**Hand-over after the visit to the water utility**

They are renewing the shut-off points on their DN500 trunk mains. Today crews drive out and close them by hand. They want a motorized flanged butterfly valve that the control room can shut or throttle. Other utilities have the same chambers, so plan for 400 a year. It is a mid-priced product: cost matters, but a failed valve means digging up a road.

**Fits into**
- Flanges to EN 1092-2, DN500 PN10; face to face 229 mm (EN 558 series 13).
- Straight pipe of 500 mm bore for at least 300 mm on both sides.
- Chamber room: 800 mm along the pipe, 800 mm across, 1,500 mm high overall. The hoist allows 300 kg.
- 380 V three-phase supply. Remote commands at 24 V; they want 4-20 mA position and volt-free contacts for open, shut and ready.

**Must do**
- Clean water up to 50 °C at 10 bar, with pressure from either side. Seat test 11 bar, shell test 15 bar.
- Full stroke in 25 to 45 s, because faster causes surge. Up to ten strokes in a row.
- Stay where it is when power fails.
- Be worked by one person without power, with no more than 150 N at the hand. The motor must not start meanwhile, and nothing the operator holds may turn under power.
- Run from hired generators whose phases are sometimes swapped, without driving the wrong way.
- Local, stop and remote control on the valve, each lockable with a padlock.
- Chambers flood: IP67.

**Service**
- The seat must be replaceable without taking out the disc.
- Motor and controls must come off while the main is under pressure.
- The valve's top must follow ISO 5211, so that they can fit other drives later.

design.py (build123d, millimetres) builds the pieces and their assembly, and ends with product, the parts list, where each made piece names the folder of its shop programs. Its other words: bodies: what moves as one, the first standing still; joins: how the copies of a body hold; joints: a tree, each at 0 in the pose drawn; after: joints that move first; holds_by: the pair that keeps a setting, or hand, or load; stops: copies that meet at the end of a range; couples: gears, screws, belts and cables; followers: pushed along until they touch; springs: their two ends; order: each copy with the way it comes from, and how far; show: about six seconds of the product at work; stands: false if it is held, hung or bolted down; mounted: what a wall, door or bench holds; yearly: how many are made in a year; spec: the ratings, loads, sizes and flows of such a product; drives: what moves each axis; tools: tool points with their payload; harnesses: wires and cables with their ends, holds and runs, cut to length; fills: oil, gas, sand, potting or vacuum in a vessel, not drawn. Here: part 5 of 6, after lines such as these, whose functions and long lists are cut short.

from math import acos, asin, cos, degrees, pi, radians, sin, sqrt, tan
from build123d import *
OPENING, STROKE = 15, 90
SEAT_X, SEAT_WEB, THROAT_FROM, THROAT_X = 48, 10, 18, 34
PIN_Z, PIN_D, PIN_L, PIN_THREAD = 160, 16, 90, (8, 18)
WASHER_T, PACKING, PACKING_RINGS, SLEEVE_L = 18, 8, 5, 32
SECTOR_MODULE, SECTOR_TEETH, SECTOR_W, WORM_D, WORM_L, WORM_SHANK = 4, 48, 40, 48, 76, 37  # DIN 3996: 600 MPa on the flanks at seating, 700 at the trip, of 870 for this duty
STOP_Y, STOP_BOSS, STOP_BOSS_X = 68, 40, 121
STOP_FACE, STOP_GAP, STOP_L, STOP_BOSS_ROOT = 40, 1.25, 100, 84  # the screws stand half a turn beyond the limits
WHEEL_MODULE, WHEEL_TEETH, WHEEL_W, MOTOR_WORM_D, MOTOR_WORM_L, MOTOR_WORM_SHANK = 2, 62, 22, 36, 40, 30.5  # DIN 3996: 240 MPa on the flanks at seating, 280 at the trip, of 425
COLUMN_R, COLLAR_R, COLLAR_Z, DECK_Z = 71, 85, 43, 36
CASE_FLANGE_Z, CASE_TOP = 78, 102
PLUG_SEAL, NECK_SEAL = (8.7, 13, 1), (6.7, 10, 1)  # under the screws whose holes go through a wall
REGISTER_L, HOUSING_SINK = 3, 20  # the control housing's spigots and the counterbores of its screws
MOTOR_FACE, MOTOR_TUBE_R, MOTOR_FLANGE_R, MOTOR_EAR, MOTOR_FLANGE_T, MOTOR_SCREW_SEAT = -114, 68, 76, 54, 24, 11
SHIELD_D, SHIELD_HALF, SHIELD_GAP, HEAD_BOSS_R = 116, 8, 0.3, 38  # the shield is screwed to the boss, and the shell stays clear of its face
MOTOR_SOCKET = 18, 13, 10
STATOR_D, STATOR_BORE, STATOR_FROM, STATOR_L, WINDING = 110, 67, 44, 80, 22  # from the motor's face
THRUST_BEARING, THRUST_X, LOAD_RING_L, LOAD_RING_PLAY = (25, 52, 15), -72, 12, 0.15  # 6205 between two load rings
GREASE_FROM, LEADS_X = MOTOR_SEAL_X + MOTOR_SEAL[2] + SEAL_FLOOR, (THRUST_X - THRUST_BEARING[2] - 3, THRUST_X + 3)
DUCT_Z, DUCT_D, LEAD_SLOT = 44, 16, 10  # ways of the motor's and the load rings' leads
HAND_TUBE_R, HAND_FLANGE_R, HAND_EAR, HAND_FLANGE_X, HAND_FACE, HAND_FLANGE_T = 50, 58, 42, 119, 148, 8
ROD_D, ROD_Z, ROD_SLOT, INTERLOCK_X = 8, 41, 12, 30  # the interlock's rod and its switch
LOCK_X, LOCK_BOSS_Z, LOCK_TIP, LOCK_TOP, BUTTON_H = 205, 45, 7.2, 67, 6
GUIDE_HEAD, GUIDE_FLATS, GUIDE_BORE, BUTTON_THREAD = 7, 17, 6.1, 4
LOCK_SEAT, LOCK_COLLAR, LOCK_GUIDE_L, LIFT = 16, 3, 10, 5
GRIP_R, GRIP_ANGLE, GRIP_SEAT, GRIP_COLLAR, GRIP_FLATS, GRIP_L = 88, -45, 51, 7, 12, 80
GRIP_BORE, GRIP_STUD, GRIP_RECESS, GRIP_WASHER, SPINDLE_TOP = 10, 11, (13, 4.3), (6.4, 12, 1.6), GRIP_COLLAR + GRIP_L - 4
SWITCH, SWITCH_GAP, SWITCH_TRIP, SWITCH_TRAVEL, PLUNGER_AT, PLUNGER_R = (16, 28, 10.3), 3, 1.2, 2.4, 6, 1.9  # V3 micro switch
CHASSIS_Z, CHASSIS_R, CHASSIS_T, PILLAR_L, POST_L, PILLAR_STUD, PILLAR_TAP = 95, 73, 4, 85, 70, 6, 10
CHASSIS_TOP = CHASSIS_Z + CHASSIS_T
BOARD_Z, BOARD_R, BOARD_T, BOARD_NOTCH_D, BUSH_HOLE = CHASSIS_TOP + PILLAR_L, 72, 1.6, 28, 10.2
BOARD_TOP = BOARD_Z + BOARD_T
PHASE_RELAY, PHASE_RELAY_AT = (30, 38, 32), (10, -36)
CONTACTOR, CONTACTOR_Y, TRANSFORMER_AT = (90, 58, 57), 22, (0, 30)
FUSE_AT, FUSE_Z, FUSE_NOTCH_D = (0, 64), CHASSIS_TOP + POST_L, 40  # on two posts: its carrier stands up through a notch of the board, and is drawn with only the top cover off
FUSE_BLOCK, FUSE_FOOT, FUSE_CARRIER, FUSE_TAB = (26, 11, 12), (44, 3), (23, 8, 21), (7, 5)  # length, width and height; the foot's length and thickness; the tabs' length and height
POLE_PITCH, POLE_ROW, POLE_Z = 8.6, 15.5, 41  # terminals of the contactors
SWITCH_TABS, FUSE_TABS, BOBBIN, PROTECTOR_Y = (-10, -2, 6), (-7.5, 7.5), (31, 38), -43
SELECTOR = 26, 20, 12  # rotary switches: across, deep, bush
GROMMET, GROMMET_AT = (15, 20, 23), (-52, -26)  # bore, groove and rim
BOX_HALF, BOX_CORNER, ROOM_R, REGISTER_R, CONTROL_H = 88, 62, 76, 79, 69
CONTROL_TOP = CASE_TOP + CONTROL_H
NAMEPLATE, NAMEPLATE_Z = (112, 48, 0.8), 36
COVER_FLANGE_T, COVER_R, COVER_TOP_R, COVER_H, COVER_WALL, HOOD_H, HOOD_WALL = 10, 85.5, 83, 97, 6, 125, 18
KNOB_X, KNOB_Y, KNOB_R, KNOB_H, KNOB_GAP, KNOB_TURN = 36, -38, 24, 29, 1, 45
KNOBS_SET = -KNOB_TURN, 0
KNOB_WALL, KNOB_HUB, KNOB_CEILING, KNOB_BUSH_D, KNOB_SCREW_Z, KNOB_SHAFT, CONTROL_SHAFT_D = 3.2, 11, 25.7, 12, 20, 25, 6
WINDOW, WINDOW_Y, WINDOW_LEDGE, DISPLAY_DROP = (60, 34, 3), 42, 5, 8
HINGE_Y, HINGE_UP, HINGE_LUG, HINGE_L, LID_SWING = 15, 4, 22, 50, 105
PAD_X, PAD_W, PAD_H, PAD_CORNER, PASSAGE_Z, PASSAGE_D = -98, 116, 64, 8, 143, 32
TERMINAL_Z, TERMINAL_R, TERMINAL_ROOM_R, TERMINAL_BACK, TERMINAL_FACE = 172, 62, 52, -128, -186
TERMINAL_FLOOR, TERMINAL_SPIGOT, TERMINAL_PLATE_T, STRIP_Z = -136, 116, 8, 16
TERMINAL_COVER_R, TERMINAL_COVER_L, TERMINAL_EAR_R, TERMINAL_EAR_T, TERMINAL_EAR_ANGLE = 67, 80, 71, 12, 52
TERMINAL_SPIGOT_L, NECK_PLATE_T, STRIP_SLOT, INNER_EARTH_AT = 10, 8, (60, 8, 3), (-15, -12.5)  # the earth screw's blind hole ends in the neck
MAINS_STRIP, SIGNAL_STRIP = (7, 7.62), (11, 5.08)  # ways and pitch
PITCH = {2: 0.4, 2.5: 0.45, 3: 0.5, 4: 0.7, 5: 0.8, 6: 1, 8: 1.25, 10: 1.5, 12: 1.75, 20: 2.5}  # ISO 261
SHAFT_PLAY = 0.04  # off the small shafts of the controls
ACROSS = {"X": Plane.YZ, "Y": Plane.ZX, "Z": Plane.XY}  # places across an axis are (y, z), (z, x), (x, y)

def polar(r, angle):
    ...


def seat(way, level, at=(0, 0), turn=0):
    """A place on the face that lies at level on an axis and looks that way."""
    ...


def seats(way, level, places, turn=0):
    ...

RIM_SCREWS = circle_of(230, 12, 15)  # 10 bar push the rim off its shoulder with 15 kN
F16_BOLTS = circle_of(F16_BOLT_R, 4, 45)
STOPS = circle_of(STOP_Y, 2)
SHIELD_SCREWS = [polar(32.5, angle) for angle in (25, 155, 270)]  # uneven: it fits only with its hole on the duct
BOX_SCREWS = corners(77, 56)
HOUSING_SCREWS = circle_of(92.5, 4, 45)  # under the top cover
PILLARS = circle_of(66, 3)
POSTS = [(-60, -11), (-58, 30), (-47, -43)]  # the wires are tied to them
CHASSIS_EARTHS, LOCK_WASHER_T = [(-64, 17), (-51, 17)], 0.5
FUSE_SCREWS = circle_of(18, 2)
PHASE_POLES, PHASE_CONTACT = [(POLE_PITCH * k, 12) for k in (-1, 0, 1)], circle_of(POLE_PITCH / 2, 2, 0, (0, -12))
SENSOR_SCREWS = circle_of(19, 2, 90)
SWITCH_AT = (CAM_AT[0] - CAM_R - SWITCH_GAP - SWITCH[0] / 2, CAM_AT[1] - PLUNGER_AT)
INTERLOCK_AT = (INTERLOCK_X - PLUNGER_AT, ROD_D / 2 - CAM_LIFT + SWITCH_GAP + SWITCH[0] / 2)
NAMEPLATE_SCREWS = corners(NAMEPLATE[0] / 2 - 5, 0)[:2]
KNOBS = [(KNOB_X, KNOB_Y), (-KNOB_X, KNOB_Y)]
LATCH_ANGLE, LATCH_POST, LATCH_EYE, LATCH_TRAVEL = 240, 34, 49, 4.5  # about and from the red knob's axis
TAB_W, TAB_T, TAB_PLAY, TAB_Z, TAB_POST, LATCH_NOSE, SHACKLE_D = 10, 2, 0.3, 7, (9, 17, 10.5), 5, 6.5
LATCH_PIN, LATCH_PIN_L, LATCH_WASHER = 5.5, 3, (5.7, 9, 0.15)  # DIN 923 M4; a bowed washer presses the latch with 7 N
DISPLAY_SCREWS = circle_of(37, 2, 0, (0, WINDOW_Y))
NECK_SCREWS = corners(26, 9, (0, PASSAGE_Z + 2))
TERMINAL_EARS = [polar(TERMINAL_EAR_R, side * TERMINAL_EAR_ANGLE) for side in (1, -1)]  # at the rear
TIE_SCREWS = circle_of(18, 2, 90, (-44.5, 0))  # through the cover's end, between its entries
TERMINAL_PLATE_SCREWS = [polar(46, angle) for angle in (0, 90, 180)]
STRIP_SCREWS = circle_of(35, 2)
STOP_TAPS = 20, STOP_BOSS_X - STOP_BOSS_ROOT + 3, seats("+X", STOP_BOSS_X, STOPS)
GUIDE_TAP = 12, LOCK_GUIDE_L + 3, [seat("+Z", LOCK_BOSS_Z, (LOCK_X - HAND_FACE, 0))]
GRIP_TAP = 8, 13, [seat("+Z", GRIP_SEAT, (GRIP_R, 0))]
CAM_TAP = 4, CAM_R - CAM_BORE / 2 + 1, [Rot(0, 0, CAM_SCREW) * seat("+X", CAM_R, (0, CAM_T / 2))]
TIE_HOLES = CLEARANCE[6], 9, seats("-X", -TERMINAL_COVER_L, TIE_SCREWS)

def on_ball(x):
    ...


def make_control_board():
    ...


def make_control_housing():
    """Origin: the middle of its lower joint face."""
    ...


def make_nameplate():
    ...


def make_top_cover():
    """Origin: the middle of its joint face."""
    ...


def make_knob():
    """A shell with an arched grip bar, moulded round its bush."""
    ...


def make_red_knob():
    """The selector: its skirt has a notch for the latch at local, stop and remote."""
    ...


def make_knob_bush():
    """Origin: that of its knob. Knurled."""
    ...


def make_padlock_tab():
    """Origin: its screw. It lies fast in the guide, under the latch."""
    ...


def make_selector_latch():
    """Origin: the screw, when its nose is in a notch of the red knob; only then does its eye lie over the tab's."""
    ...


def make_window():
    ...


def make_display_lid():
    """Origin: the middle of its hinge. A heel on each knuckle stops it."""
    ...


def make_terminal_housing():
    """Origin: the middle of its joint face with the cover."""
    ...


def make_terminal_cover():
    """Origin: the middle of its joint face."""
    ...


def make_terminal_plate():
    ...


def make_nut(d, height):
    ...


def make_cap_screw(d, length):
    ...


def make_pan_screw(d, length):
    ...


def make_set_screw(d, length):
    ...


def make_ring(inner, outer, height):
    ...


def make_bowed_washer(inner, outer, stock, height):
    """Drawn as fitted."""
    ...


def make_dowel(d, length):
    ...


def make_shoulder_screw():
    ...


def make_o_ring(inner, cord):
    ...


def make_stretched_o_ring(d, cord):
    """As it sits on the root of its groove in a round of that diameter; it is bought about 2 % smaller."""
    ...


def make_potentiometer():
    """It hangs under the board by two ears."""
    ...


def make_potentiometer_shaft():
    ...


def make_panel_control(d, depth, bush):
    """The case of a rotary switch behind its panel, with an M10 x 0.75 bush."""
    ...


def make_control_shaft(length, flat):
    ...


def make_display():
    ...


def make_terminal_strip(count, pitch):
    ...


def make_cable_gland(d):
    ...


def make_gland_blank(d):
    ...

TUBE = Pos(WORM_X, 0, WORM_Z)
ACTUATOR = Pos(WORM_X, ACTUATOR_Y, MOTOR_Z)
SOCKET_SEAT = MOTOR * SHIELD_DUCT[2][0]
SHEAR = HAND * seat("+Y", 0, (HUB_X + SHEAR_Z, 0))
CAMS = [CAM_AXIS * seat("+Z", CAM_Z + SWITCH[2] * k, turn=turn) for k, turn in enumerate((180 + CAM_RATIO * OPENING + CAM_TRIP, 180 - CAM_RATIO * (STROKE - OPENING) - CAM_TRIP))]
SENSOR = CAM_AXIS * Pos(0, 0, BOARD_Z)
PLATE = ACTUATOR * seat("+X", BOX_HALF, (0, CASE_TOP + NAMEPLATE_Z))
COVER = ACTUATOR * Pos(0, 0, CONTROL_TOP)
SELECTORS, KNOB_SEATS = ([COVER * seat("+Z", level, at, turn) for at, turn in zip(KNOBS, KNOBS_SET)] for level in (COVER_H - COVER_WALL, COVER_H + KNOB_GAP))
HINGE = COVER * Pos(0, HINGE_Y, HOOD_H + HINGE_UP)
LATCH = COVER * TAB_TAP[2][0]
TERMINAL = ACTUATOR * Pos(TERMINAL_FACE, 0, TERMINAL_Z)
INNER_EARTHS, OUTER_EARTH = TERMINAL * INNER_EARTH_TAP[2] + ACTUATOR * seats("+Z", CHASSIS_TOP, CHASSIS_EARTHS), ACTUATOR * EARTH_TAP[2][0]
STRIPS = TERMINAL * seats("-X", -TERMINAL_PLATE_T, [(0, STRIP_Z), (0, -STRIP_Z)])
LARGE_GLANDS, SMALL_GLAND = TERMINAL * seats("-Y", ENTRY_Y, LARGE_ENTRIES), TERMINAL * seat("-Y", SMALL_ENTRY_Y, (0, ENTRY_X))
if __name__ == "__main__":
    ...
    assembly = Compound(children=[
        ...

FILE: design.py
        ACTUATOR * Pos(0, 0, BOARD_Z) * make_control_board(),  # Control board-1
        *(ACTUATOR * seats("+Z", BOARD_Z + BOARD_T, PILLARS) * make_pan_screw(4, 8)),  # Board screw
        SENSOR * make_potentiometer(),  # Potentiometer-1
        SENSOR * make_potentiometer_shaft(),  # Potentiometer shaft-1
        *(SENSOR * seats("+Z", BOARD_T, SENSOR_SCREWS) * make_pan_screw(3, 6)),  # Potentiometer screw
        ACTUATOR * Pos(0, 0, CASE_TOP) * make_control_housing(),  # Control housing-1
        *([ACTUATOR * Pos(0, 0, z) for z in (CASE_TOP + 1, CONTROL_TOP - 1)] * make_o_ring(160, 2.65)),  # Housing O-ring
        *(ACTUATOR * seats("+Z", CONTROL_TOP - HOUSING_SINK, HOUSING_SCREWS) * make_cap_screw(6, 60)),  # Housing screw
        PLATE * make_nameplate(),  # Nameplate-1
        *(PLATE * seats("+Z", NAMEPLATE[2], NAMEPLATE_SCREWS) * make_pan_screw(3, 6)),  # Nameplate screw
        COVER * make_top_cover(),  # Top cover-1
        *(COVER * seats("+Z", COVER_FLANGE_T, BOX_SCREWS) * make_cap_screw(8, 25)),  # Cover screw

        SELECTORS[0] * make_panel_control(*SELECTOR),  # Rotary switch-1
        SELECTORS[0] * make_control_shaft(COVER_WALL + KNOB_GAP + KNOB_SHAFT, 14),  # Rotary switch shaft-1
        SELECTORS[1] * make_panel_control(*SELECTOR),  # Command switch-1
        SELECTORS[1] * make_control_shaft(COVER_WALL + KNOB_GAP + KNOB_SHAFT, 14),  # Command switch shaft-1
        *(COVER * seats("+Z", COVER_H, KNOBS) * make_nut(10, 5)),  # Bush nut
        KNOB_SEATS[0] * make_red_knob(),  # Red knob-1
        KNOB_SEATS[1] * make_knob(),  # Black knob-1
        *(KNOB_SEATS * make_knob_bush()),  # Knob bush
        *([knob * seat("+Y", (CONTROL_SHAFT_D - SHAFT_PLAY) / 4 + 5, (KNOB_SCREW_Z, 0)) for knob in KNOB_SEATS] * make_set_screw(3, 5)),  # Knob screw
        LATCH * make_padlock_tab(),  # Padlock tab-1
        LATCH * Pos(0, 0, TAB_T) * make_selector_latch(),  # Selector latch-1
        LATCH * Pos(0, 0, 2 * TAB_T) * make_bowed_washer(*LATCH_WASHER, LATCH_PIN_L - TAB_T),  # Latch washer-1
        LATCH * Pos(0, 0, TAB_T) * make_shoulder_screw(),  # Tab screw-1
        COVER * Pos(0, WINDOW_Y, HOOD_H - COVER_WALL - DISPLAY_DROP) * make_display(),  # Display-1
        *(COVER * seats("-Z", HOOD_H - COVER_WALL - DISPLAY_DROP - BOARD_T, DISPLAY_SCREWS) * make_pan_screw(3, 8)),  # Display screw
        COVER * Pos(0, WINDOW_Y, HOOD_H - WINDOW[2]) * make_window(),  # Window-1
        HINGE * make_display_lid(),  # Display lid-1
        HINGE * seat("+X", -HINGE_L / 2) * make_dowel(3, HINGE_L),  # Lid pin-1

        TERMINAL * make_terminal_housing(),  # Terminal housing-1
        ACTUATOR * seat("+X", PAD_X - 1, (0, PASSAGE_Z)) * make_o_ring(36.5, 2.65),  # Neck O-ring-1
        *(ACTUATOR * seats("-X", TERMINAL_FLOOR, NECK_SCREWS) * make_ring(*NECK_SEAL)),  # Neck seal
        *(ACTUATOR * seats("-X", TERMINAL_FLOOR - NECK_SEAL[2], NECK_SCREWS) * make_cap_screw(6, 50)),  # Neck screw
        *(INNER_EARTHS * make_ring(4.3, 8, LOCK_WASHER_T)),  # Earth lock washer
        *([earth * Pos(0, 0, LOCK_WASHER_T) for earth in INNER_EARTHS] * make_pan_screw(4, 8)),  # Inner earth screw
        TERMINAL * seat("+X", -TERMINAL_PLATE_T) * make_terminal_plate(),  # Terminal plate-1
        *(TERMINAL * seats("-X", -TERMINAL_PLATE_T, TERMINAL_PLATE_SCREWS) * make_pan_screw(4, 16)),  # Terminal plate screw
        STRIPS[0] * make_terminal_strip(*SIGNAL_STRIP),  # Signal strip-1
        STRIPS[1] * make_terminal_strip(*MAINS_STRIP),  # Terminal strip-1
        *([strip * seat("+Z", 6, at) for strip in STRIPS for at in STRIP_SCREWS] * make_pan_screw(4, 14)),  # Strip screw
        TERMINAL * make_terminal_cover(),  # Terminal cover-1
        TERMINAL * seat("+X", -TERMINAL_SPIGOT_L / 2) * make_stretched_o_ring(TERMINAL_SPIGOT, 2.65),  # Terminal O-ring-1
        *(TERMINAL * seats("+X", TERMINAL_EAR_T, TERMINAL_EARS) * make_cap_screw(6, 25)),  # Terminal cover screw
        *(TERMINAL * seats("+X", -TERMINAL_COVER_L, TIE_SCREWS) * make_ring(*NECK_SEAL)),  # Tie screw seal
        *(TERMINAL * TIE_HOLES[2] * make_cap_screw(6, 100)),  # Tie screw
        *(LARGE_GLANDS * make_cable_gland(32)),  # Large cable gland
        *(LARGE_GLANDS * make_gland_blank(32)),  # Large gland blank
        SMALL_GLAND * make_cable_gland(20),  # Small cable gland-1
        SMALL_GLAND * make_gland_blank(20),  # Small gland blank-1
    ])

# ---------------------------------------------------------------- product
VALVE_BLUE, ACTUATOR_BLUE = "#0490ee paint", "#0b429f paint"
UP, DOWN, RIGHT, LEFT, BACK, FRONT = [0, 0, 1], [0, 0, -1], [1, 0, 0], [-1, 0, 0], [0, 1, 0], [0, -1, 0]
BEFORE_DISC, BEHIND_DISC = ([*polar(way, OPENING), 0] for way in (1, -1))
UNLATCH = [*polar(1, LATCH_ANGLE), 0]
MOTOR_WATTS, MOTOR_RPM, WORM_EFFICIENCY, SECTOR_EFFICIENCY = 550, 1400, 0.55, 0.36
TRIP_TORQUE, SEATING_TORQUE = 160, 2020  # N m, at the actuator's output; at the stem under 10 bar: liners 520 at a friction of 0.12, offset 520, seat 850 at 0.3, packing 130
SEALING_R = on_ball(SEAT_X)[1]
DISC_THRUST = round(pi * SEALING_R**2, -3)  # N, from 10 bar on the shut disc
STEM_TORQUE = round(MOTOR_WATTS * 30 / pi / MOTOR_RPM * WHEEL_TEETH * WORM_EFFICIENCY * SECTOR_TEETH * SECTOR_EFFICIENCY)
MOTOR_KIT = "three-phase induction motor 380 V 550 W 1400 rpm, frameless stator and rotor 110 x 80"
LIMIT_SWITCH = "micro switch V3 250 V 5 A with pin plunger, pretravel 1.2"
ROTARY_SWITCH = "sealed rotary switch 24 V 0.5 A, 3 positions with detent, M10 bush with panel seal"
COMMAND_SWITCH = "sealed rotary switch 24 V 0.5 A, 3 positions, spring return to the middle, M10 bush with panel seal"
POTENTIOMETER = "hollow-shaft conductive plastic potentiometer 5k, 340 degrees, sprung D-bore 8, board pins"
FUSE_HOLDER = "finger-safe fuse holder 500 V 6.3 A with a pull-out carrier, tabs 4.8"
TAPER = "taper roller bearing 32206 30x62x21.25"


def copies(name, count):
    return [f"{name}-{k + 1}" for k in range(count)]


def first(*names):
    return [f"{name}-1" for name in names]


def point(place, *at):
    return [round(v, 3) for v in (place * Pos(*at or (0, 0, 0))).position]


def heading(place):
    return [round(v, 3) for v in place.z_axis.direction]


def thread(male, d, start, end, at=(0, 0), axis="Z", pitch=None):
    return {"male": male, "d": d, "pitch": pitch or PITCH[d], "from": point(ACROSS[axis].location, *at, start), "to": point(ACROSS[axis].location, *at, end)}


def made(material, finish, *names, **more):
    return {name: {"folder": name.lower().replace(" ", "_"), "material": material, "finish": finish, **more} for name in names}


def bought(what, *names, **more):
    return {name: {"bought": what, **more} for name in names}


def put(what, way=None, travel=None, **more):
    return {"put": [what] if isinstance(what, str) else what, **({"from": way, "travel": travel} if way else {}), **more}


def group(name, *steps):
    return {"group": name, "steps": list(steps)}


def bearing(name, k=1):
    return [f"{name} bearing inner-{k}", f"{name} bearing outer-{k}"]


VALVE_ORDER = [
    put("Body-1"),
    group("upper bush", put("Stem bush-1"), put("Bush liner-1", DOWN, 45)),
    put("@upper bush", UP, 170),
    group("lower bush", put("Stem bush-2"), put("Bush liner-2", UP, 45)),
    put("@lower bush", DOWN, 110),
    group("disc", put("Disc-1"), put("Rim O-ring-1", BEFORE_DISC, 30), put("Disc rim-1", BEFORE_DISC, 40), put(copies("Rim screw", len(RIM_SCREWS)), BEHIND_DISC, 25)),
    put("@disc", LEFT, 260),
    put("Stem-1", UP, 750),
    put("Thrust ring-1", DOWN, 30),
    put(copies("Thrust ring screw", 2), DOWN, 40),
    put(copies("Disc pin", 2), BEHIND_DISC, 170),
    group("foot", put("Foot-1"), put("Foot O-ring-1", UP, 15)),
    put("@foot", DOWN, 30),
    put(copies("Foot bolt", 4), DOWN, 70),
    put("Seat-1", RIGHT, 90),
    put("Seat retainer-1", RIGHT, 80),
    put(copies("Retainer screw", 12), RIGHT, 40),
    put("Packing washer-1", UP, 310),
    *[put(ring, UP, 300) for ring in copies("Packing ring", PACKING_RINGS)],
    put("Gland sleeve-1", UP, 250),
    put("Gland flange-1", UP, 220),
    put(copies("Gland bolt", 2), UP, 60),
    put("Yoke-1", UP, 240),
    *[step for k, (x, _) in enumerate(F16_BOLTS, 1)
      for step in (group(f"yoke bolt {k}", put(f"Yoke bolt-{k}"), put(f"Yoke washer-{k}", DOWN, 70)), put(f"@yoke bolt {k}", path=[[0, 0, 62.1], [2 * x, 0, 0]]))],
    put(copies("Yoke nut", 4)[:2], path=[[0, 0, -25], [0, 150, 0]]),
    put(copies("Yoke nut", 4)[2:], path=[[0, 0, -25], [0, -150, 0]]),
    put("Stem key-1", BEHIND_DISC, 20),
    put("Stem key-2", BEFORE_DISC, 20),
]
GEARBOX_ORDER = [
    put("Gear housing-1"),
    group("sector", put("Sector wheel-1"), put("Hub O-ring-1", DOWN, 30), put("Hub O-ring-2", UP, 35)),
    put("@sector", UP, 130),
    put("Gearbox worm-1", BACK, 250, lead=pi * SECTOR_MODULE, at=point(TUBE)),
    put(["Taper bearing cone-1", "Taper bearing cup-1"], FRONT, 40),
    put(["Taper bearing cone-2", "Taper bearing cup-2"], BACK, 80),
    put("Bearing shim-1", FRONT, 20),
    group("cap", put("Worm cap-1"), put("Tube O-ring-1", BACK, 15)),
    put("@cap", FRONT, 20),
    put(copies("Cap bolt", 4), FRONT, 40),
    group("input", put("Input flange-1"), put(["Worm seal-1", "Tube O-ring-2"], FRONT, 20)),
    put("@input", BACK, 60),
    put(copies("Input flange screw", 4), BACK, 60),
    put("Claw key-1", path=[[-4.5, 0, 0], [0, 45, 0]]),
    put("Claw hub-1", BACK, 45),
    group("lid", put("Gear lid-1"), put("Lid O-ring-1", DOWN, 40)),
    put("@lid", UP, 60),
    put(copies("Lid washer", 6), UP, 20),
    put(copies("Lid bolt", 6), UP, 30),
    put(copies("Stop screw", 2), RIGHT, 90),
    put(copies("Stop seal", 2), RIGHT, 30),
    put(copies("Stop nut", 2), RIGHT, 30),
    put("Cap gasket-1", UP, 20),
    put("Indicator cap-1", UP, 20),
    put(copies("Indicator screw", 2), UP, 20),
    put("Pointer-1", UP, 20),
    put("Pointer screw-1", UP, 20),
]
DRIVE_ORDER = [
    put("Gear case-1"),
    group("output", put("Output shaft-1"), put("Wheel key-1", DOWN, 20), put("Worm wheel-1", BACK, 90), put("Wheel spacer-1", BACK, 50), put(bearing("Output", 2), BACK, 25), put(bearing("Output"), FRONT, 75)),
    put("@output", BACK, 200),
    put("Output seal-1", FRONT, 40),
    group("rear cover", put("Rear cover-1"), put("Rear cover O-ring-1", FRONT, 35)),
    put("@rear cover", BACK, 40),
    put(copies("Rear cover screw", 6), BACK, 30),
    group("motor worm", put("Motor worm-1"), put("Motor seal-1", LEFT, 55), put("Torque sensor-2", LEFT, 45), put(bearing("Head"), LEFT, 35), put("Head circlip-1", LEFT, 20)),
    put("@motor worm", LEFT, 280, lead=-pi * WHEEL_MODULE, at=point(ACTUATOR)),
    put(bearing("Tail"), RIGHT, 45),
    put("Tail circlip-1", RIGHT, 30),
    put("Cross pin-1", UP, 40),
    put("Torque sensor-1", LEFT, 35),
    put("End shield-1", LEFT, 25),
    put(copies("Shield screw", len(SHIELD_SCREWS)), LEFT, 35),
    put("Motor socket-1", LEFT, 20),
    put(copies("Socket screw", 2), LEFT, 20),
    group("rotor", put("Motor shaft-1"), put("Motor rotor-1", LEFT, 140), put(bearing("Front"), RIGHT, 40), put(bearing("Rear"), LEFT, 20)),
    put("@rotor", LEFT, 45),
    group("shell", put("Motor shell-1"), put("Wave washer-1", RIGHT, 180), put("Motor stator-1", RIGHT, 160), put("Thermal protector-1", RIGHT, 35), put("Motor O-ring-1", RIGHT, 10)),
    put("@shell", LEFT, 180),
    put(copies("Motor lock washer", 4), LEFT, 200),
    put(copies("Motor screw", 4), LEFT, 200),
    put("Return spring-1", RIGHT, 30),
    group("interlock", put("Spring plate-1"), put("Interlock rod-1", LEFT, 10), put("Rod screw-1", RIGHT, 15)),
    put("@interlock", RIGHT, 140),
    group("hand housing", put("Hand housing-1"), put("Hand housing O-ring-1", LEFT, 15), put("Hand shaft O-ring-1", RIGHT, 10)),
    group("pin guide", put("Pin guide-1"), put("Pin O-ring-1", UP, 10), put("Guide O-ring-1", DOWN, 15)),
    group("hand drive", put("Hand shaft-1"), put("Hand shaft washer-1", RIGHT, 100), put("@hand housing", RIGHT, 140),
          put("Lock pin-1", UP, 55), put("Pin spring-1", UP, 55), put("@pin guide", UP, 40), put("Pin button-1", UP, 15)),
    put("@hand drive", RIGHT, 40),
    put(copies("Hand housing screw", 4), RIGHT, 30),
    put("Handwheel-1", RIGHT, 40),
    put("Shear pin-1", heading(SHEAR), 40),
    put("Handwheel washer-1", RIGHT, 30),
    put("Handwheel screw-1", RIGHT, 40),
    put("Grip spindle-1", RIGHT, 20),
    put("Grip-1", RIGHT, 90),
    put("Grip washer-1", RIGHT, 20),
    put("Grip screw-1", RIGHT, 20),
    put("Plug seal-1", FRONT, 20),
    put("Grease plug-1", FRONT, 20),
    put("Earth washer-1", BACK, 20),
    put("Outer earth screw-1", BACK, 25),
]
CONTROL_ORDER = [
    put(["Limit switch-3", "Switch plunger-3"], UP, 80),
    put(copies("Interlock screw", 2), UP, 80),
    group("cam shaft", put("Cam shaft-1"), put("Cam shaft O-ring-1", DOWN, 120), put("Travel wheel-1", DOWN, 35), put("Short set screw-1", RIGHT, 15), put("Cam sleeve-1", UP, 280),
          put("Sleeve O-ring-1", DOWN, 120), put("Cam shaft clip-1", LEFT, 15)),
    put("@cam shaft", UP, 200),
    put(copies("Sleeve screw", 2), UP, 90),
    group("chassis", put("Chassis plate-1"), put("Grommet-1", UP, 15), put("Transformer-1", DOWN, 10), put(copies("Transformer screw", 2), DOWN, 50)),
    put("@chassis", UP, 170),
    put(copies("Chassis screw", 3), UP, 25),
    put(copies("Earth lock washer", 3)[1:], UP, 20),
    put(copies("Inner earth screw", 3)[1:], UP, 20),
    put(copies("Tie post", len(POSTS + FUSE_SCREWS)), UP, 20),
    put("Reversing contactor-1", UP, 70),
    put(copies("Contactor screw", 2), UP, 70),
    put("Fuse block-1", UP, 20),
    put(copies("Block screw", 2), UP, 40),
    put("Phase relay-1", UP, 70),
    put(copies("Relay screw", 2), UP, 70),
    put(copies("Pillar", len(PILLARS)), UP, 20),
    group("control housing", put("Control housing-1"), put("Housing O-ring-1", DOWN, 10), put("Housing O-ring-2", UP, 10), put("Nameplate-1", RIGHT, 10), put(copies("Nameplate screw", 2), RIGHT, 15)),
    put("@control housing", UP, 120),
    put(copies("Housing screw", 4), UP, 90),
    group("terminal housing", put("Terminal housing-1"), put("Neck O-ring-1", RIGHT, 10), put("Terminal O-ring-1", LEFT, 15)),
    put("@terminal housing", LEFT, 20),
    put(copies("Neck seal", 4), LEFT, 80),
    put(copies("Neck screw", 4), LEFT, 120),
    put("Earth lock washer-1", LEFT, 80),
    put("Inner earth screw-1", LEFT, 80),
    group("terminals", put("Terminal plate-1"), put(first("Signal strip", "Terminal strip"), LEFT, 25), put(copies("Strip screw", 4), LEFT, 25)),
    put("@terminals", LEFT, 20),
    put(copies("Terminal plate screw", 3), LEFT, 25),
    # the board goes in once all wires under it are connected and tied
    group("board", put("Control board-1"), put(first("Potentiometer", "Potentiometer shaft"), DOWN, 20), put(copies("Potentiometer screw", 2), UP, 20),
          *[put([f"Limit switch-{k}", f"Switch plunger-{k}"], UP, 30) for k in (1, 2)], put(copies("Switch screw", 2), UP, 35), put(copies("Switch nut", 2), DOWN, 15)),
    put("@board", UP, 40),
    put(copies("Board screw", len(PILLARS)), UP, 20),
    group("fuse", put("Fuse carrier-1"), put("Control fuse-1", DOWN, 10)),
    put("@fuse", UP, 30),
    group("cams", put("Cam carrier-1"), *[step for k in (2, 1) for step in (put(f"Cam-{k}", DOWN, 30), put(f"Long set screw-{k}", heading(CAMS[k - 1] * CAM_TAP[2][0]), 12))]),
    put("@cams", UP, 35),
    put("Short set screw-2", RIGHT, 12),
    put("Terminal cover-1", LEFT, 35),
    *[put(f"Terminal cover screw-{k}", path=[[25.5, 0, 0], [0, 2 * y, 0]]) for k, (y, _) in enumerate(TERMINAL_EARS, 1)],
    put(copies("Tie screw seal", 2), LEFT, 15),
    put(copies("Tie screw", 2), LEFT, 110),
    put(copies("Large cable gland", 2) + ["Small cable gland-1"], FRONT, 20),
    put(copies("Large gland blank", 2) + ["Small gland blank-1"], FRONT, 25),
    group("top cover", put("Top cover-1"), put("Window-1", UP, 15), put("Display-1", DOWN, 130), put(copies("Display screw", 2), DOWN, 130),
          *[put(first(name, f"{name} shaft"), DOWN, 130) for name in ("Rotary switch", "Command switch")], put(copies("Bush nut", 2), UP, 35),
          *[step for k, knob in enumerate(first("Red knob", "Black knob"), 1) for step in (group(f"knob {k}", put(f"Knob bush-{k}"), put(knob, UP, 30)), put(f"@knob {k}", UP, 35))],
          *[put(f"Knob screw-{k}", path=[[*polar(22, 90 + turn), 0], [0, 0, 20]]) for k, turn in enumerate(KNOBS_SET, 1)],
          put("Padlock tab-1", UP, 25), put("Selector latch-1", UNLATCH, 25), put("Latch washer-1", UP, 25), put("Tab screw-1", UP, 35), put("Display lid-1", UP, 15), put("Lid pin-1", RIGHT, 55)),
    put("@top cover", UP, 50),
    put(copies("Cover screw", 4), UP, 35),
]


# ---------------------------------------------------------------- wiring (from where motor axis and column cross)
def via(*at):
    return point(ACTUATOR, *at)


def board_plug(ref):
    return {"board": "Control board-1", "ref": ref, "after": "Short set screw-2"}


def terminals(on, by, out, *pins):
    return {"on": on, "by": by, "at": via(*(sum(values) / len(pins) for values in zip(*pins))), "out": out, "pins": {str(k): via(*pin) for k, pin in enumerate(pins, 1)}}


def strip_tabs(k, *ways):
    name, (_, pitch), z = (("Signal strip-1", SIGNAL_STRIP, STRIP_Z), ("Terminal strip-1", MAINS_STRIP, -STRIP_Z))[k - 1]
    return terminals(name, "spade 2.8", RIGHT, *[(TERMINAL_FACE + 1, pitch * n, TERMINAL_Z + z) for n in ways])


def socket_leads(*places):
    return terminals("Motor socket-1", "lead", RIGHT, *[(MOTOR_FACE - SHIELD_HALF, y, DUCT_Z + z) for y, z in places])


def relay_poles(places):
    return terminals("Phase relay-1", "ferrule", UP, *[(PHASE_RELAY_AT[0] + x, PHASE_RELAY_AT[1] + y, CHASSIS_TOP + PHASE_RELAY[2]) for x, y in places])


def poles(side, row, *ways):
    """Side: -1 shuts, 1 opens. Row: 1 line and A1, -1 load and A2. Ways: -2 to 0 the poles, 1 the interlock, 2 the coil."""
    return terminals("Reversing contactor-1", "ferrule", UP, *[(side * CONTACTOR[0] / 4 + POLE_PITCH * n, CONTACTOR_Y + row * POLE_ROW, CHASSIS_TOP + POLE_Z) for n in ways])


def earth_lug(k, on, out, axis):
    return {"on": on, "by": "ring M4", "at": point(INNER_EARTHS[k - 1]), "out": out, "row": axis}


def tie(post, z, off, angle):
    (x, y), (u, v) = POSTS[post - 1], polar(off, angle)
    return {"tie": {"tie": f"Tie post-{post}", "at": via(x + u, y + v, z), "along": UP}}


def sleeved(*run):
    return {"via": list(run), "cover": "sleeve"}


def braided(*run):
    return {"via": list(run), "cover": "grey braid"}


def leads(size, amps, start, end, *cores):
    return [[net, f"{start}.{a}", f"{end}.{b}", f"{size} {colour}", amps] for net, a, b, colour in cores]


POWER, PRIMARY, SIGNAL = "0.75 mm2 600 V", "0.5 mm2 600 V", "AWG24"
SECONDARY, CONTROL, PROTECTOR = "AWG22 600 V", "AWG22 PTFE 600 V", "AWG24 PTFE 600 V"  # IEC 60204-1: insulated for the highest voltage in their duct
MOTOR_AMPS, COIL_AMPS, PE = 1.8, 0.09, ("PE", 1, 1, "green-yellow")
PHASES = [(net, k, k, "black") for k, net in enumerate("UVW", 1)]
WINDING_X, BOBBIN_Y = MOTOR_FACE - STATOR_FROM + WINDING, TRANSFORMER_AT[1] - BOBBIN[1] / 2
SELECTOR_Z, DISPLAY_Z = CONTROL_TOP + COVER_H - COVER_WALL - SELECTOR[1], CONTROL_TOP + HOOD_H - COVER_WALL - DISPLAY_DROP - BOARD_T


def through_grommet(x, y):
    return [via(GROMMET_AT[0] + x, GROMMET_AT[1] + y, z) for z in (CHASSIS_Z - 10, CHASSIS_TOP + 10)]


def in_duct(y, z):
    """Bedded in silicone on the duct's wall."""
    return {"duct": {"by": "glue", "on": "Gear case-1", "after": "Socket screw-2", "at": via(2 - COLUMN_R, y, DUCT_Z + z), "along": RIGHT}}


def in_neck(y, z):
    """Bedded in silicone on the passage's wall."""
    return {"neck": {"by": "glue", "on": "Terminal housing-1", "at": via(PAD_X - 20, y, PASSAGE_Z + z), "along": RIGHT}}


# The plant's cables are fitted on site, and blanks shut the glands until then.
# 380 V three-phase, 1.8 A: from the plant's isolator and fuses through the lower large gland to the terminal strip, the phase relay, the reversing contactor and the motor.
# 18 V, 0.55 A: from the transformer, fused on both sides, to the board, which makes 24 V for the coils and the 4-20 mA loop, and 5 V for sensors, knobs and display.
# 24 V from the plant: the remote commands, and volt-free contacts for shut, open and ready, at the signal strip.
HARNESSES = [
    {"name": "Mains", "after": "Inner earth screw-1",
     "ends": {"strip": strip_tabs(2, 3, 1, -1), "line": poles(-1, 1, -2, -1, 0)},
     "holds": {**in_neck(10, -8), **tie(2, 152, 7.5, -40)},
     "runs": [sleeved("strip", 118, via(-158, 26, 172), via(-156, 38, 158), via(-152, 20, 140), "neck", 88, via(-ROOM_R, 8, 136), "tie", 60, via(-42, 32, 170), "line")],
     "wires": leads(POWER, MOTOR_AMPS, "strip", "line", ("L1", 1, 1, "brown"), ("L2", 2, 2, "black"), ("L3", 3, 3, "grey"))},
    {"name": "Earth", "after": "Inner earth screw-1",
     "ends": {"strip": strip_tabs(2, -3), "case": earth_lug(1, "Terminal housing-1", UP, LEFT), "chassis": {**earth_lug(2, "Chassis plate-1", FRONT, UP), "after": "Inner earth screw-2"}},
     "holds": in_neck(-13, -6.5),
     "runs": [["strip", 90, via(-158, -32, 168), via(-154, -31, 188), via(-146, -20, 194), "case"], ["case", 95, via(-146, -10, 182), via(-153, -10, 168), via(-144, -12, 142), "neck", 86, via(-74, -12, 136), via(-66, -12, 116), "chassis"]],
     "wires": [wire for ends in (("strip", "case"), ("case", "chassis")) for wire in leads("0.75 mm2", 0, *ends, PE)]},
    # The windings and their protector plug in on the end shield while the shell is held 45 off.
    {"name": "Motor leads", "after": "@rotor",
     "ends": {"stator": terminals("Motor stator-1", "lead", [0.5, 0.6, -0.6], *[(WINDING_X, *polar(r, 225)) for r in (40, 42, 44, 46)]),
              "protector": terminals("Thermal protector-1", "lead", DOWN, *[(WINDING_X + 2, PROTECTOR_Y + y, -7.5) for y in (-1, 1)]),
              "plug": {"on": "Motor socket-1", "by": "Micro-Fit 2x3", "at": point(SOCKET_SEAT, MOTOR_SOCKET[0] / 2, 0, MOTOR_SOCKET[2] / 2), "out": BACK, "row": UP}},
     "holds": {"varnish": {"by": "glue", "on": "Motor stator-1", "at": via(WINDING_X + 3, 0, PROTECTOR_Y), "along": BACK}},
     "runs": [["stator", 36, "varnish", 140, via(WINDING_X + 6, 31, -31), via(WINDING_X + 8, 45, 0), via(WINDING_X + 8, 34, 33), "plug"], ["protector", 65, via(WINDING_X + 5, -26, -26), "varnish"]],
     "wires": [*leads("0.75 mm2 silicone", MOTOR_AMPS, "plug", "stator", *PHASES), *leads("0.75 mm2 silicone", 0, "plug", "stator", ("PE", 4, 4, "green-yellow")),
               *leads(PROTECTOR, COIL_AMPS, "plug", "protector", ("PHASED", 5, 1, "white"), ("COOL", 6, 2, "white"))]},
    {"name": "Motor", "after": "Contactor screw-2",
     "ends": {"socket": socket_leads((-3, 3), (0, 3), (3, 3)), "load": poles(-1, -1, -2, -1, 0)},
     "holds": {**in_duct(0, 4.7), **tie(1, 132, 7, -30)},
     "runs": [sleeved("socket", 54, "duct", 114, via(-48, -10, 60), *through_grommet(1, 4), "tie", 70, via(-50, -10, 154), via(-38, 0, 164), "load")],
     "wires": leads("0.75 mm2 silicone", MOTOR_AMPS, "load", "socket", *PHASES)},
    {"name": "Motor earth", "after": "Inner earth screw-3",
     "ends": {"socket": socket_leads((4, -2)), "chassis": earth_lug(3, "Chassis plate-1", FRONT, UP)},
     "holds": in_duct(6.5, 0),
     "runs": [["socket", 54, "duct", 142, via(-42, -6, 60), *through_grommet(5, 3), via(-49, -12, 116), "chassis"]],
     "wires": leads("0.75 mm2 silicone", 0, "socket", "chassis", PE)},
    {"name": "Control supply", "after": "Relay screw-2",
     "ends": {"line": poles(1, 1, -2, -1, 0), "relay": relay_poles(PHASE_POLES),
              "fuse": terminals("Fuse block-1", "spade 4.8", FRONT, *[(FUSE_AT[0] + x, FUSE_AT[1] - FUSE_BLOCK[1] / 2 - 1, FUSE_Z + FUSE_TAB[1]) for x in FUSE_TABS]),
              "primary": terminals("Transformer-1", "lead", FRONT, *[(x, BOBBIN_Y, CHASSIS_Z - 28) for x in (-8, -4)])},
     "holds": {**tie(3, 126, 7, 80), "rear": {"at": via(14, 16.5, 167), "along": FRONT}, "front": {"at": via(14, -8, 166), "along": FRONT}},
     "runs": [sleeved("line", 36, "rear", 25, "front", 38, "relay"), sleeved("fuse", 38, "rear"),
              sleeved("primary", 120, via(-22, -16, 68), via(-42, -26, 74), *through_grommet(4, -1), "tie", 130, via(-38, -42, 156), via(-10, -50, 172), via(14, -34, 172), "front")],
     "wires": [*leads(PRIMARY, 0.04, "line", "relay", *[(f"L{k}", k, k, "red") for k in (1, 2, 3)]), *leads(PRIMARY, 0.03, "relay", "fuse", ("L1", 1, 1, "red")),
               *leads(PRIMARY, 0.03, "fuse", "primary", ("L1 fused", 2, 1, "red")), *leads(PRIMARY, 0.03, "relay", "primary", ("L2", 2, 2, "red"))]},
    {"name": "Secondary", "after": "Pillar-3",
     "ends": {"secondary": terminals("Transformer-1", "lead", FRONT, *[(x, BOBBIN_Y, CHASSIS_Z - 14) for x in (-8, -4)]), "board": board_plug("J1")},
     "holds": tie(3, 155, 6, 145),
     "runs": [["secondary", 150, via(-22, -20, 78), via(-42, -32, 76), *through_grommet(0, -5), "tie", 80, via(-58, -35, 186), via(-54, -37, 212), "board"]],
     "wires": leads(SECONDARY, 0.55, "secondary", "board", ("AC1", 1, 1, "yellow"), ("AC2", 2, 2, "yellow"))},
    # The coils' supply passes the phase relay, the thermal protector and the interlock switch: the motor starts neither on wrong phases, nor hot, nor with the handwheel engaged.
    {"name": "Thermal protector", "after": "Pillar-3",
     "ends": {"protector": socket_leads((-1, -3), (1, -3)), "board": board_plug("J2"),
              "interlock": {**terminals("Limit switch-3", "solder", BACK, *[(INTERLOCK_AT[0] + x, INTERLOCK_AT[1] + SWITCH[0] / 2 + 9, ROD_Z) for x in SWITCH_TABS[::2]]), "after": "Interlock screw-2"}},
     "holds": {**tie(1, 144, 5.5, -125),
               "deck": {"by": "glue", "on": "Gear case-1", "after": "Interlock screw-2", "at": via(-22, 20, DECK_Z - 0.5), "along": [-0.5, -0.87, 0]}, "fork": {"at": via(-52, -24, 66), "along": [-0.2, -0.3, 0.93]}},
     "runs": [sleeved("protector", 110, via(10 - COLUMN_R, 3, DUCT_Z - 1), via(-49, -13, 48), "fork", 85, *through_grommet(-4, -2), "tie"),
              ["tie", 85, via(-59, -27, 186), via(-52, -25, 206), "board"], ["interlock", 80, via(16, 46, 41), via(-6, 40, 38), "deck", 75, via(-38, -14, 42), "fork"]],
     "wires": [wire for start, end, net, a, b in (("board", "protector", "PHASED", 1, 1), ("protector", "interlock", "COOL", 2, 1), ("interlock", "board", "COILS", 2, 2))
               for wire in leads(PROTECTOR, COIL_AMPS, start, end, (net, a, b, "white"))]},
    # The worm thrusts on the outer ring as it opens the valve, and on the inner as it shuts it; the two make one bridge.
    *[{"name": f"{ring} load ring", "after": "Torque sensor-1",
       "ends": {"ring": terminals(f"Torque sensor-{k + 1}", "lead", UP, *[(LEADS_X[k], y / 2, THRUST_BEARING[1] / 2) for y in (-1.5, -0.5, 0.5, 1.5)]), "board": board_plug(plug)},
       "holds": {"deck": {"by": "glue", "on": "Gear case-1", "at": via(-45 + 11 * k, -8 + 6 * k, DECK_Z - 0.5), "along": RIGHT}, **tie(1, 162 - 8 * k, 5.5, -110)},
       "runs": [["ring", *lower, "deck", 149, via(-33 + 9 * k, -14 + 4 * k, 50), via(-44, -21, 70), *through_grommet(-4 - k, 3 - 2 * k), "tie", *upper, "board"]],
       "cables": [{"kind": "3x0.05 screened PTFE cable 600 V with drain", "d": 1.8, "from": "ring", "to": "board",
                   "cores": [["+5V", "1", "1", "red", 0.004], [arm, "2", "2", "green", 0], ["GND", "3", "3", "black", 0.004], ["GND", "4", "4", "screen", 0]]}]}
      for k, (ring, plug, arm, lower, upper) in enumerate((("Outer", "J3", "LOAD+", (57, via(-84, -2, 39), via(-70, -5, 42)), (93, via(-60, -22, 186), via(-56, -20, 214))),
                                                           ("Inner", "J10", "LOAD-", (44, via(-60, -1, 39)), (100, via(-64, -21, 186), via(-62, -18, 214)))))],
    {"name": "Remote", "after": "Inner earth screw-1",
     "ends": {"strip": strip_tabs(1, *range(-5, 6)), "board": board_plug("J5")},
     "holds": {**in_neck(12.5, 2), **tie(2, 164, 7, -125)},
     "runs": [braided("strip", 128, via(-156, 4, 202), via(-147, 14, 196), via(-148, 8, 170), "neck", 76, via(-ROOM_R, 14, 144), "tie"), ["tie", 70, via(-61, 24, 186), via(-54, 26, 208), "board"]],
     "wires": leads(CONTROL, 0.02, "strip", "board", ("REMOTE_OPEN", 1, 1, "green"), ("REMOTE_SHUT", 2, 2, "red"), ("REMOTE_STOP", 3, 3, "white"), ("REMOTE_COM", 4, 4, "orange"), ("LOOP+", 6, 6, "violet"), ("LOOP-", 7, 7, "grey"),
                    ("STATUS_COM", 8, 8, "brown"), ("IS_SHUT", 9, 9, "pink"), ("IS_OPEN", 10, 10, "yellow"), ("IS_READY", 11, 11, "blue"))},
    {"name": "Knobs", "after": "Short set screw-2",
     "ends": {"board": board_plug("J6"), **{name: terminals(on, "solder", DOWN, *[(x + u, y, SELECTOR_Z) for u in (-6, 0, 6)])
                                            for name, on, (x, y) in zip(("mode", "command"), first("Rotary switch", "Command switch"), KNOBS)}},
     "holds": {"fork": {"at": via(0, -20, 226), "along": FRONT}},
     "runs": [["board", 130, via(-14, -44, 212), via(-24, -10, 214), via(-10, 6, 220), "fork"], ["fork", 50, "mode"], ["fork", 50, "command"]],
     "wires": [*leads(SIGNAL, 0.001, "board", "command", ("KNOB_OPEN", 1, 1, "green"), ("GND", 2, 2, "black"), ("KNOB_SHUT", 3, 3, "red")),
               *leads(SIGNAL, 0.001, "board", "mode", ("LOCAL", 4, 1, "white"), ("GND", 5, 2, "black"), ("REMOTE", 6, 3, "orange"))]},
    {"name": "Display", "after": "Short set screw-2",
     "ends": {"board": board_plug("J7"), "display": terminals("Display-1", "solder", DOWN, *[(2.54 * (k - 1.5), WINDOW_Y + 10, DISPLAY_Z) for k in range(4)])},
     "runs": [["board", 150, via(36, 40, 214), via(40, 12, 232), via(18, 26, 252), "display"]],
     "wires": leads(SIGNAL, 0.02, "board", "display", ("+5V", 1, 1, "red"), ("GND", 2, 2, "black"), ("SDA", 3, 3, "white"), ("SCL", 4, 4, "yellow"))},
    {"name": "Coils", "after": "Pillar-3",
     "ends": {"board": board_plug("J4"), "relay": relay_poles(PHASE_CONTACT), **{f"{end} {name}": poles(side, row, 2) for end, side in (("shut", -1), ("open", 1)) for name, row in (("A1", 1), ("A2", -1))}},
     "holds": {"rear": {"at": via(-22, 22, 174), "along": RIGHT}, "front": {"at": via(2, -8, 166), "along": [0, -1, 0]}},
     "runs": [braided("board", 95, via(-54, 11, 207), via(-60, 19, 186), via(-48, 21, 174), "rear", 50, via(-2, 14, 174), "front", 65, via(5, -36, 164), "relay"), ["rear", 40, "shut A1", 65, via(17, 46, 158), "open A1"],
              ["shut A2", 30, "front"], ["open A2", 50, via(24, 4, 158), "front"]],
     "wires": [wire for start, end, core in (
         ("board", "shut A1", ("COILS", 1, 1, "blue")), ("shut A1", "open A1", ("COILS", 1, 1, "blue")), ("shut A2", "board", ("SHUT_A2", 1, 2, "violet")), ("open A2", "board", ("OPEN_A2", 1, 3, "green")),
         ("board", "relay", ("+24V", 4, 1, "red")), ("relay", "board", ("PHASED", 2, 5, "white"))) for wire in leads(CONTROL, COIL_AMPS, start, end, core)]},
    # From each coil the current passes its limit switch and its transistor.
    {"name": "Limits", "after": "Short set screw-2",
     "ends": {"board": board_plug("J8"),
              **{end: terminals(f"Limit switch-{k + 1}", "solder", LEFT, *[(SWITCH_AT[0] - SWITCH[0] / 2 - 9, SWITCH_AT[1] + y, BOARD_TOP + SWITCH[2] * (k + 0.5)) for y in SWITCH_TABS[::2]]) for k, end in enumerate(("shut", "open"))}},
     "runs": [["board", 34, "shut"], ["board", 30, "open"]],
     "wires": [*leads(PROTECTOR, COIL_AMPS, "board", "shut", ("SHUT_A2", 1, 1, "violet"), ("COIL_SHUT", 2, 2, "violet")),
               *leads(PROTECTOR, COIL_AMPS, "board", "open", ("OPEN_A2", 3, 1, "green"), ("COIL_OPEN", 4, 2, "green"))]},
]

product = {
    "name": "Motorized flanged butterfly valve DN500 PN10",
    "yearly": 400,
    "pieces": {
        **made("ductile iron", VALVE_BLUE, "Body", "Disc", "Seat retainer", "Foot", "Yoke", "Gear lid", "Worm cap", "Input flange"),
        **made("ductile iron", VALVE_BLUE, "Gear housing", threads=[thread(False, STOP_TAPS[0], STOP_BOSS_X, STOP_BOSS_ROOT, at, "X") for at in STOPS]),
        **made("ductile iron GJS-600", "cast iron", "Sector wheel"),
        **made("stainless steel 304", "stainless steel", "Disc rim", "Packing washer", "Padlock tab", "Selector latch", "Nameplate"),
        **made("stainless steel 304", VALVE_BLUE, "Gland sleeve"),
        **made("stainless steel 420", "stainless steel", "Stem", "Hand shaft"),
        **made("rubber NBR", "black rubber", "Cap gasket"),
        **made("rubber EPDM", "black rubber", "Seat"),
        **made("bronze CuSn12", "bronze", "Thrust ring", "Worm wheel"),
        **made("bronze CuAl10", "bronze", "Stem bush"),

        **made("mild steel S235", VALVE_BLUE, "Gland flange", "Indicator cap"),
        **made("mild steel S235", "#c8322d paint", "Pointer"),
        **made("alloy steel 42CrMo4", "steel", "Gearbox worm", "Motor worm"),
        **made("steel C45", "steel", "Output shaft", "Wheel spacer", "Motor shaft"),
        **made("steel C45", "blackened steel", "Claw hub"),
        **made("aluminium A356", ACTUATOR_BLUE, "Gear case", "Rear cover", "Motor shell", "Control housing", "Top cover", "Terminal housing", "Terminal cover"),
        **made("aluminium A356", ACTUATOR_BLUE, "Hand housing", threads=[thread(False, GUIDE_TAP[0], LOCK_BOSS_Z, LOCK_BOSS_Z - GUIDE_TAP[1], (LOCK_X - HAND_FACE, 0))]),
        **made("aluminium 6061-T6", "aluminium", "End shield"),
        **made("stainless steel 303", "stainless steel", "Cam shaft", "Cam carrier", "Interlock rod"),
        **made("stainless steel 303", ACTUATOR_BLUE, "Lock pin", threads=[thread(True, BUTTON_THREAD, LOCK_TOP, LOCK_TOP - BUTTON_H + 1.5)]),
        **made("stainless steel 303", ACTUATOR_BLUE, "Pin button", threads=[thread(False, BUTTON_THREAD, 0, -BUTTON_H)]),
        **made("stainless steel 303", "stainless steel", "Grip spindle", threads=[thread(True, GRIP_TAP[0], -2, -GRIP_STUD)]),
        **made("brass C360", ACTUATOR_BLUE, "Pin guide", threads=[thread(True, GUIDE_TAP[0], -3, -LOCK_GUIDE_L)]),
        **made("brass C360", "brass", "Travel wheel", "Cam sleeve", "Cam", "Knob bush", "Shear pin"),
        **made("phosphor bronze", "bronze", "Spring plate"),
        **made("cast iron", "black paint", "Handwheel", threads=[thread(False, GRIP_TAP[0], GRIP_SEAT, GRIP_SEAT - GRIP_TAP[1], (GRIP_R, 0))]),
        **made("acetal (POM)", "black plastic", "Grip"),
        **made("mild steel S235", "zinc steel", "Chassis plate"),
        **made("FR4", "green plastic", "Control board"),
        **made("phenolic laminate", "brown plastic", "Terminal plate"),
        **made("ASA", "#e0301e plastic", "Red knob"),
        **made("ASA", "black plastic", "Black knob", folder="knob"),
        **made("PA12", "black plastic", "Display lid"),
        **made("acrylic", "clear", "Window"),
        **bought(MOTOR_KIT, "Motor stator", finish="copper", material="steel", grams=4300),
        **bought(MOTOR_KIT, "Motor rotor", finish="steel", material="steel", grams=1850),
        **bought(TAPER, "Taper bearing cone", finish="steel", material="steel", grams=170),
        **bought(TAPER, "Taper bearing cup", finish="steel", material="steel", grams=120),
        **bought("BEARING 6009", "Output bearing inner", "Output bearing outer"),
        **bought("BEARING 6205", "Head bearing inner", "Head bearing outer"),
        **bought("BEARING 6204", "Tail bearing inner", "Tail bearing outer"),
        **bought("BEARING 6203", "Front bearing inner", "Front bearing outer"),
        **bought("BEARING 6202", "Rear bearing inner", "Rear bearing outer"),
        **bought("PTFE gland packing ring 50x66x8", "Packing ring", finish="white plastic", material="PTFE", grams=18),
        **bought("shaft lip seal 30x47x7 NBR", "Worm seal", "Motor seal", finish="black rubber", material="rubber NBR", grams=13),
        **bought("shaft lip seal 45x62x8 NBR", "Output seal", finish="black rubber", material="rubber NBR", grams=20),
        **bought("ORING 437x3.55", "Rim O-ring", material="rubber EPDM"),
        **bought("ORING 73x3.55", "Foot O-ring", material="rubber EPDM"),
        **bought("ORING 73x3.55", "Hub O-ring"),
        **bought("ORING 200x2.65", "Lid O-ring"),
        **bought("ORING 56x2.65", "Tube O-ring"),
        **bought("ORING 128x2.65", "Rear cover O-ring"),
        **bought("ORING 122x2.65", "Motor O-ring"),
        **bought("ORING 97.5x2.65", "Hand housing O-ring"),
        **bought("ORING 19x1.8", "Hand shaft O-ring"),
        **bought("ORING 5.6x1.8", "Pin O-ring"),
        **bought("ORING 9.5x1.8", "Guide O-ring"),
        **bought("ORING 20.6x1.8", "Sleeve O-ring"),
        **bought("ORING 5x1.8", "Cam shaft O-ring"),
        **bought("ORING 160x2.65", "Housing O-ring"),
        **bought("ORING 36.5x2.65", "Neck O-ring"),
        **bought("ORING 109x2.65", "Terminal O-ring"),
        **bought("parallel key DIN 6885 A 14x9x100", "Stem key", finish="steel", material="steel", grams=96),
        **bought("parallel key DIN 6885 A 14x9x36", "Wheel key", finish="steel", material="steel", grams=33),
        **bought("parallel key DIN 6885 A 8x7x32", "Claw key", finish="steel", material="steel", grams=13),
        **bought("filament-wound plain bush ISO 4379 50x55x40, glass-epoxy back, PTFE fabric lining", "Bush liner", finish="brown plastic", material="glass-epoxy laminate", grams=31),
        **bought("circlip DIN 471 25x1.2", "Head circlip", finish="blackened steel", material="spring steel", grams=2, flexible=True),
        **bought("circlip DIN 471 20x1.2", "Tail circlip", finish="blackened steel", material="spring steel", grams=1.5, flexible=True),
        **bought("DIN6799 6", "Cam shaft clip"),
        **bought("compression spring 2.5 x 54, free length 75, 3 active coils", "Return spring", finish="steel", material="spring steel", grams=31),
        **bought("compression spring 1 x 9.8, free length 22, 6 active coils", "Pin spring", finish="stainless steel", material="stainless spring steel 301", grams=1.4),
        **bought("wave washer 29x34.5x0.4 for a 6202, free height 3", "Wave washer", finish="blackened steel", material="spring steel", grams=0.9),
        **bought("shim ring DIN 988 50x62x0.5", "Bearing shim", finish="steel", material="steel", grams=4),
        **bought("hardened dowel pin ISO 8735 16x90 C1", "Disc pin", finish="stainless steel", material="stainless steel 420", grams=133, threads=[thread(False, PIN_THREAD[0], 0, PIN_THREAD[1])]),
        **bought("ISO2338 6x35", "Cross pin"),
        **bought("ISO2338 3x50", "Lid pin", finish="stainless steel"),
        **bought("ISO4017 M20x45", "Gearbox bolt"),
        **bought("ISO7089 M20", "Gearbox washer", "Yoke washer"),
        **bought("ISO4017 M20x65", "Yoke bolt"),
        **bought("ISO4032 M20", "Yoke nut"),
        **bought("ISO4017 M12x30", "Actuator bolt"),
        **bought("ISO4017 M10x45", "Gland bolt", finish=VALVE_BLUE),
        **bought("ISO4017 M10x35", "Foot bolt"),
        **bought("ISO4017 M8x12", "Grease plug"),
        **bought("ISO4017 M8x25", "Cap bolt", finish=VALVE_BLUE),
        **bought("ISO4017 M8x20", "Lid bolt"),
        **bought("spring lock washer DIN 127 B 8", "Lid washer", finish="zinc steel", material="spring steel", grams=1.6),
        **bought("ISO4026 M20x100", "Stop screw"),
        **bought("DIN1587 M20", "Stop nut"),
        **bought("ISO4026 M4x6", "Long set screw"),
        **bought("ISO4026 M4x5", "Short set screw"),
        **bought("ISO4026 M3x5", "Knob screw"),
        **bought("ISO4762 M10x35", "Input flange screw"),
        **bought("ISO4762 M8x25", "Motor screw", "Cover screw", finish=ACTUATOR_BLUE),
        **bought("ISO4762 M8x20", "Retainer screw", finish=VALVE_BLUE, material="stainless steel 304"),
        **bought("ISO4762 M6x100", "Tie screw", finish=ACTUATOR_BLUE, material="stainless steel 304"),
        **bought("ISO4762 M6x60", "Housing screw", finish="stainless steel", material="stainless steel 304"),
        **bought("ISO4762 M6x50", "Neck screw", finish="stainless steel", material="stainless steel 304"),
        **bought("ISO4762 M6x25", "Terminal cover screw", finish=ACTUATOR_BLUE),
        **bought("ISO4762 M6x20", "Rear cover screw", "Hand housing screw", finish=ACTUATOR_BLUE),
        **bought("ISO4762 M5x25", "Shield screw"),
        **bought("ISO4762 M5x12", "Chassis screw"),
        **bought("ISO4762 M5x8", "Outer earth screw", finish="stainless steel", material="stainless steel 304"),
        **bought("ISO7089 M6", "Grip washer", finish="stainless steel", material="stainless steel 304"),
        **bought("bonded seal washer 6.7x10x1", "Neck seal", "Tie screw seal", finish="zinc steel", material="steel", grams=0.3),
        **bought("bonded seal washer 8.7x13x1", "Plug seal", finish="zinc steel", material="steel", grams=0.5),
        **bought("bonded seal washer 20.7x28x1.5", "Stop seal", finish="zinc steel", material="steel", grams=2.5),
        **bought("ISO7089 M5", "Earth washer", finish="stainless steel", material="stainless steel 304"),
        **bought("serrated lock washer DIN 6798 A 4.3", "Earth lock washer", finish="zinc steel", material="spring steel", grams=0.15),
        **bought("serrated lock washer DIN 6798 A 8.4", "Motor lock washer", finish=ACTUATOR_BLUE, material="spring steel", grams=0.8),
        **bought("ISO10642 M8x25", "Thrust ring screw", finish="stainless steel", material="stainless steel 304"),
        **bought("ISO10642 M4x12", "Rim screw", finish="stainless steel", material="stainless steel 304"),
        **bought("ISO10642 M5x12", "Indicator screw", finish=VALVE_BLUE),
        **bought("ISO10642 M3x8", "Pointer screw", finish="#c8322d paint"),
        **bought("ISO7380 M6x12", "Handwheel screw", finish="stainless steel"),
        **bought("ISO7380 M6x10", "Grip screw", finish="stainless steel"),
        **bought("ISO7045 M4x16", "Terminal plate screw"),
        **bought("ISO7045 M4x14", "Strip screw"),
        **bought("ISO7045 M4x12", "Sleeve screw", "Rod screw", "Block screw"),
        **bought("ISO7045 M4x8", "Contactor screw", "Board screw", "Inner earth screw"),
        **bought("ISO7045 M4x6", "Transformer screw"),
        **bought("ISO7045 M3x25", "Switch screw"),
        **bought("ISO7045 M3x16", "Interlock screw"),
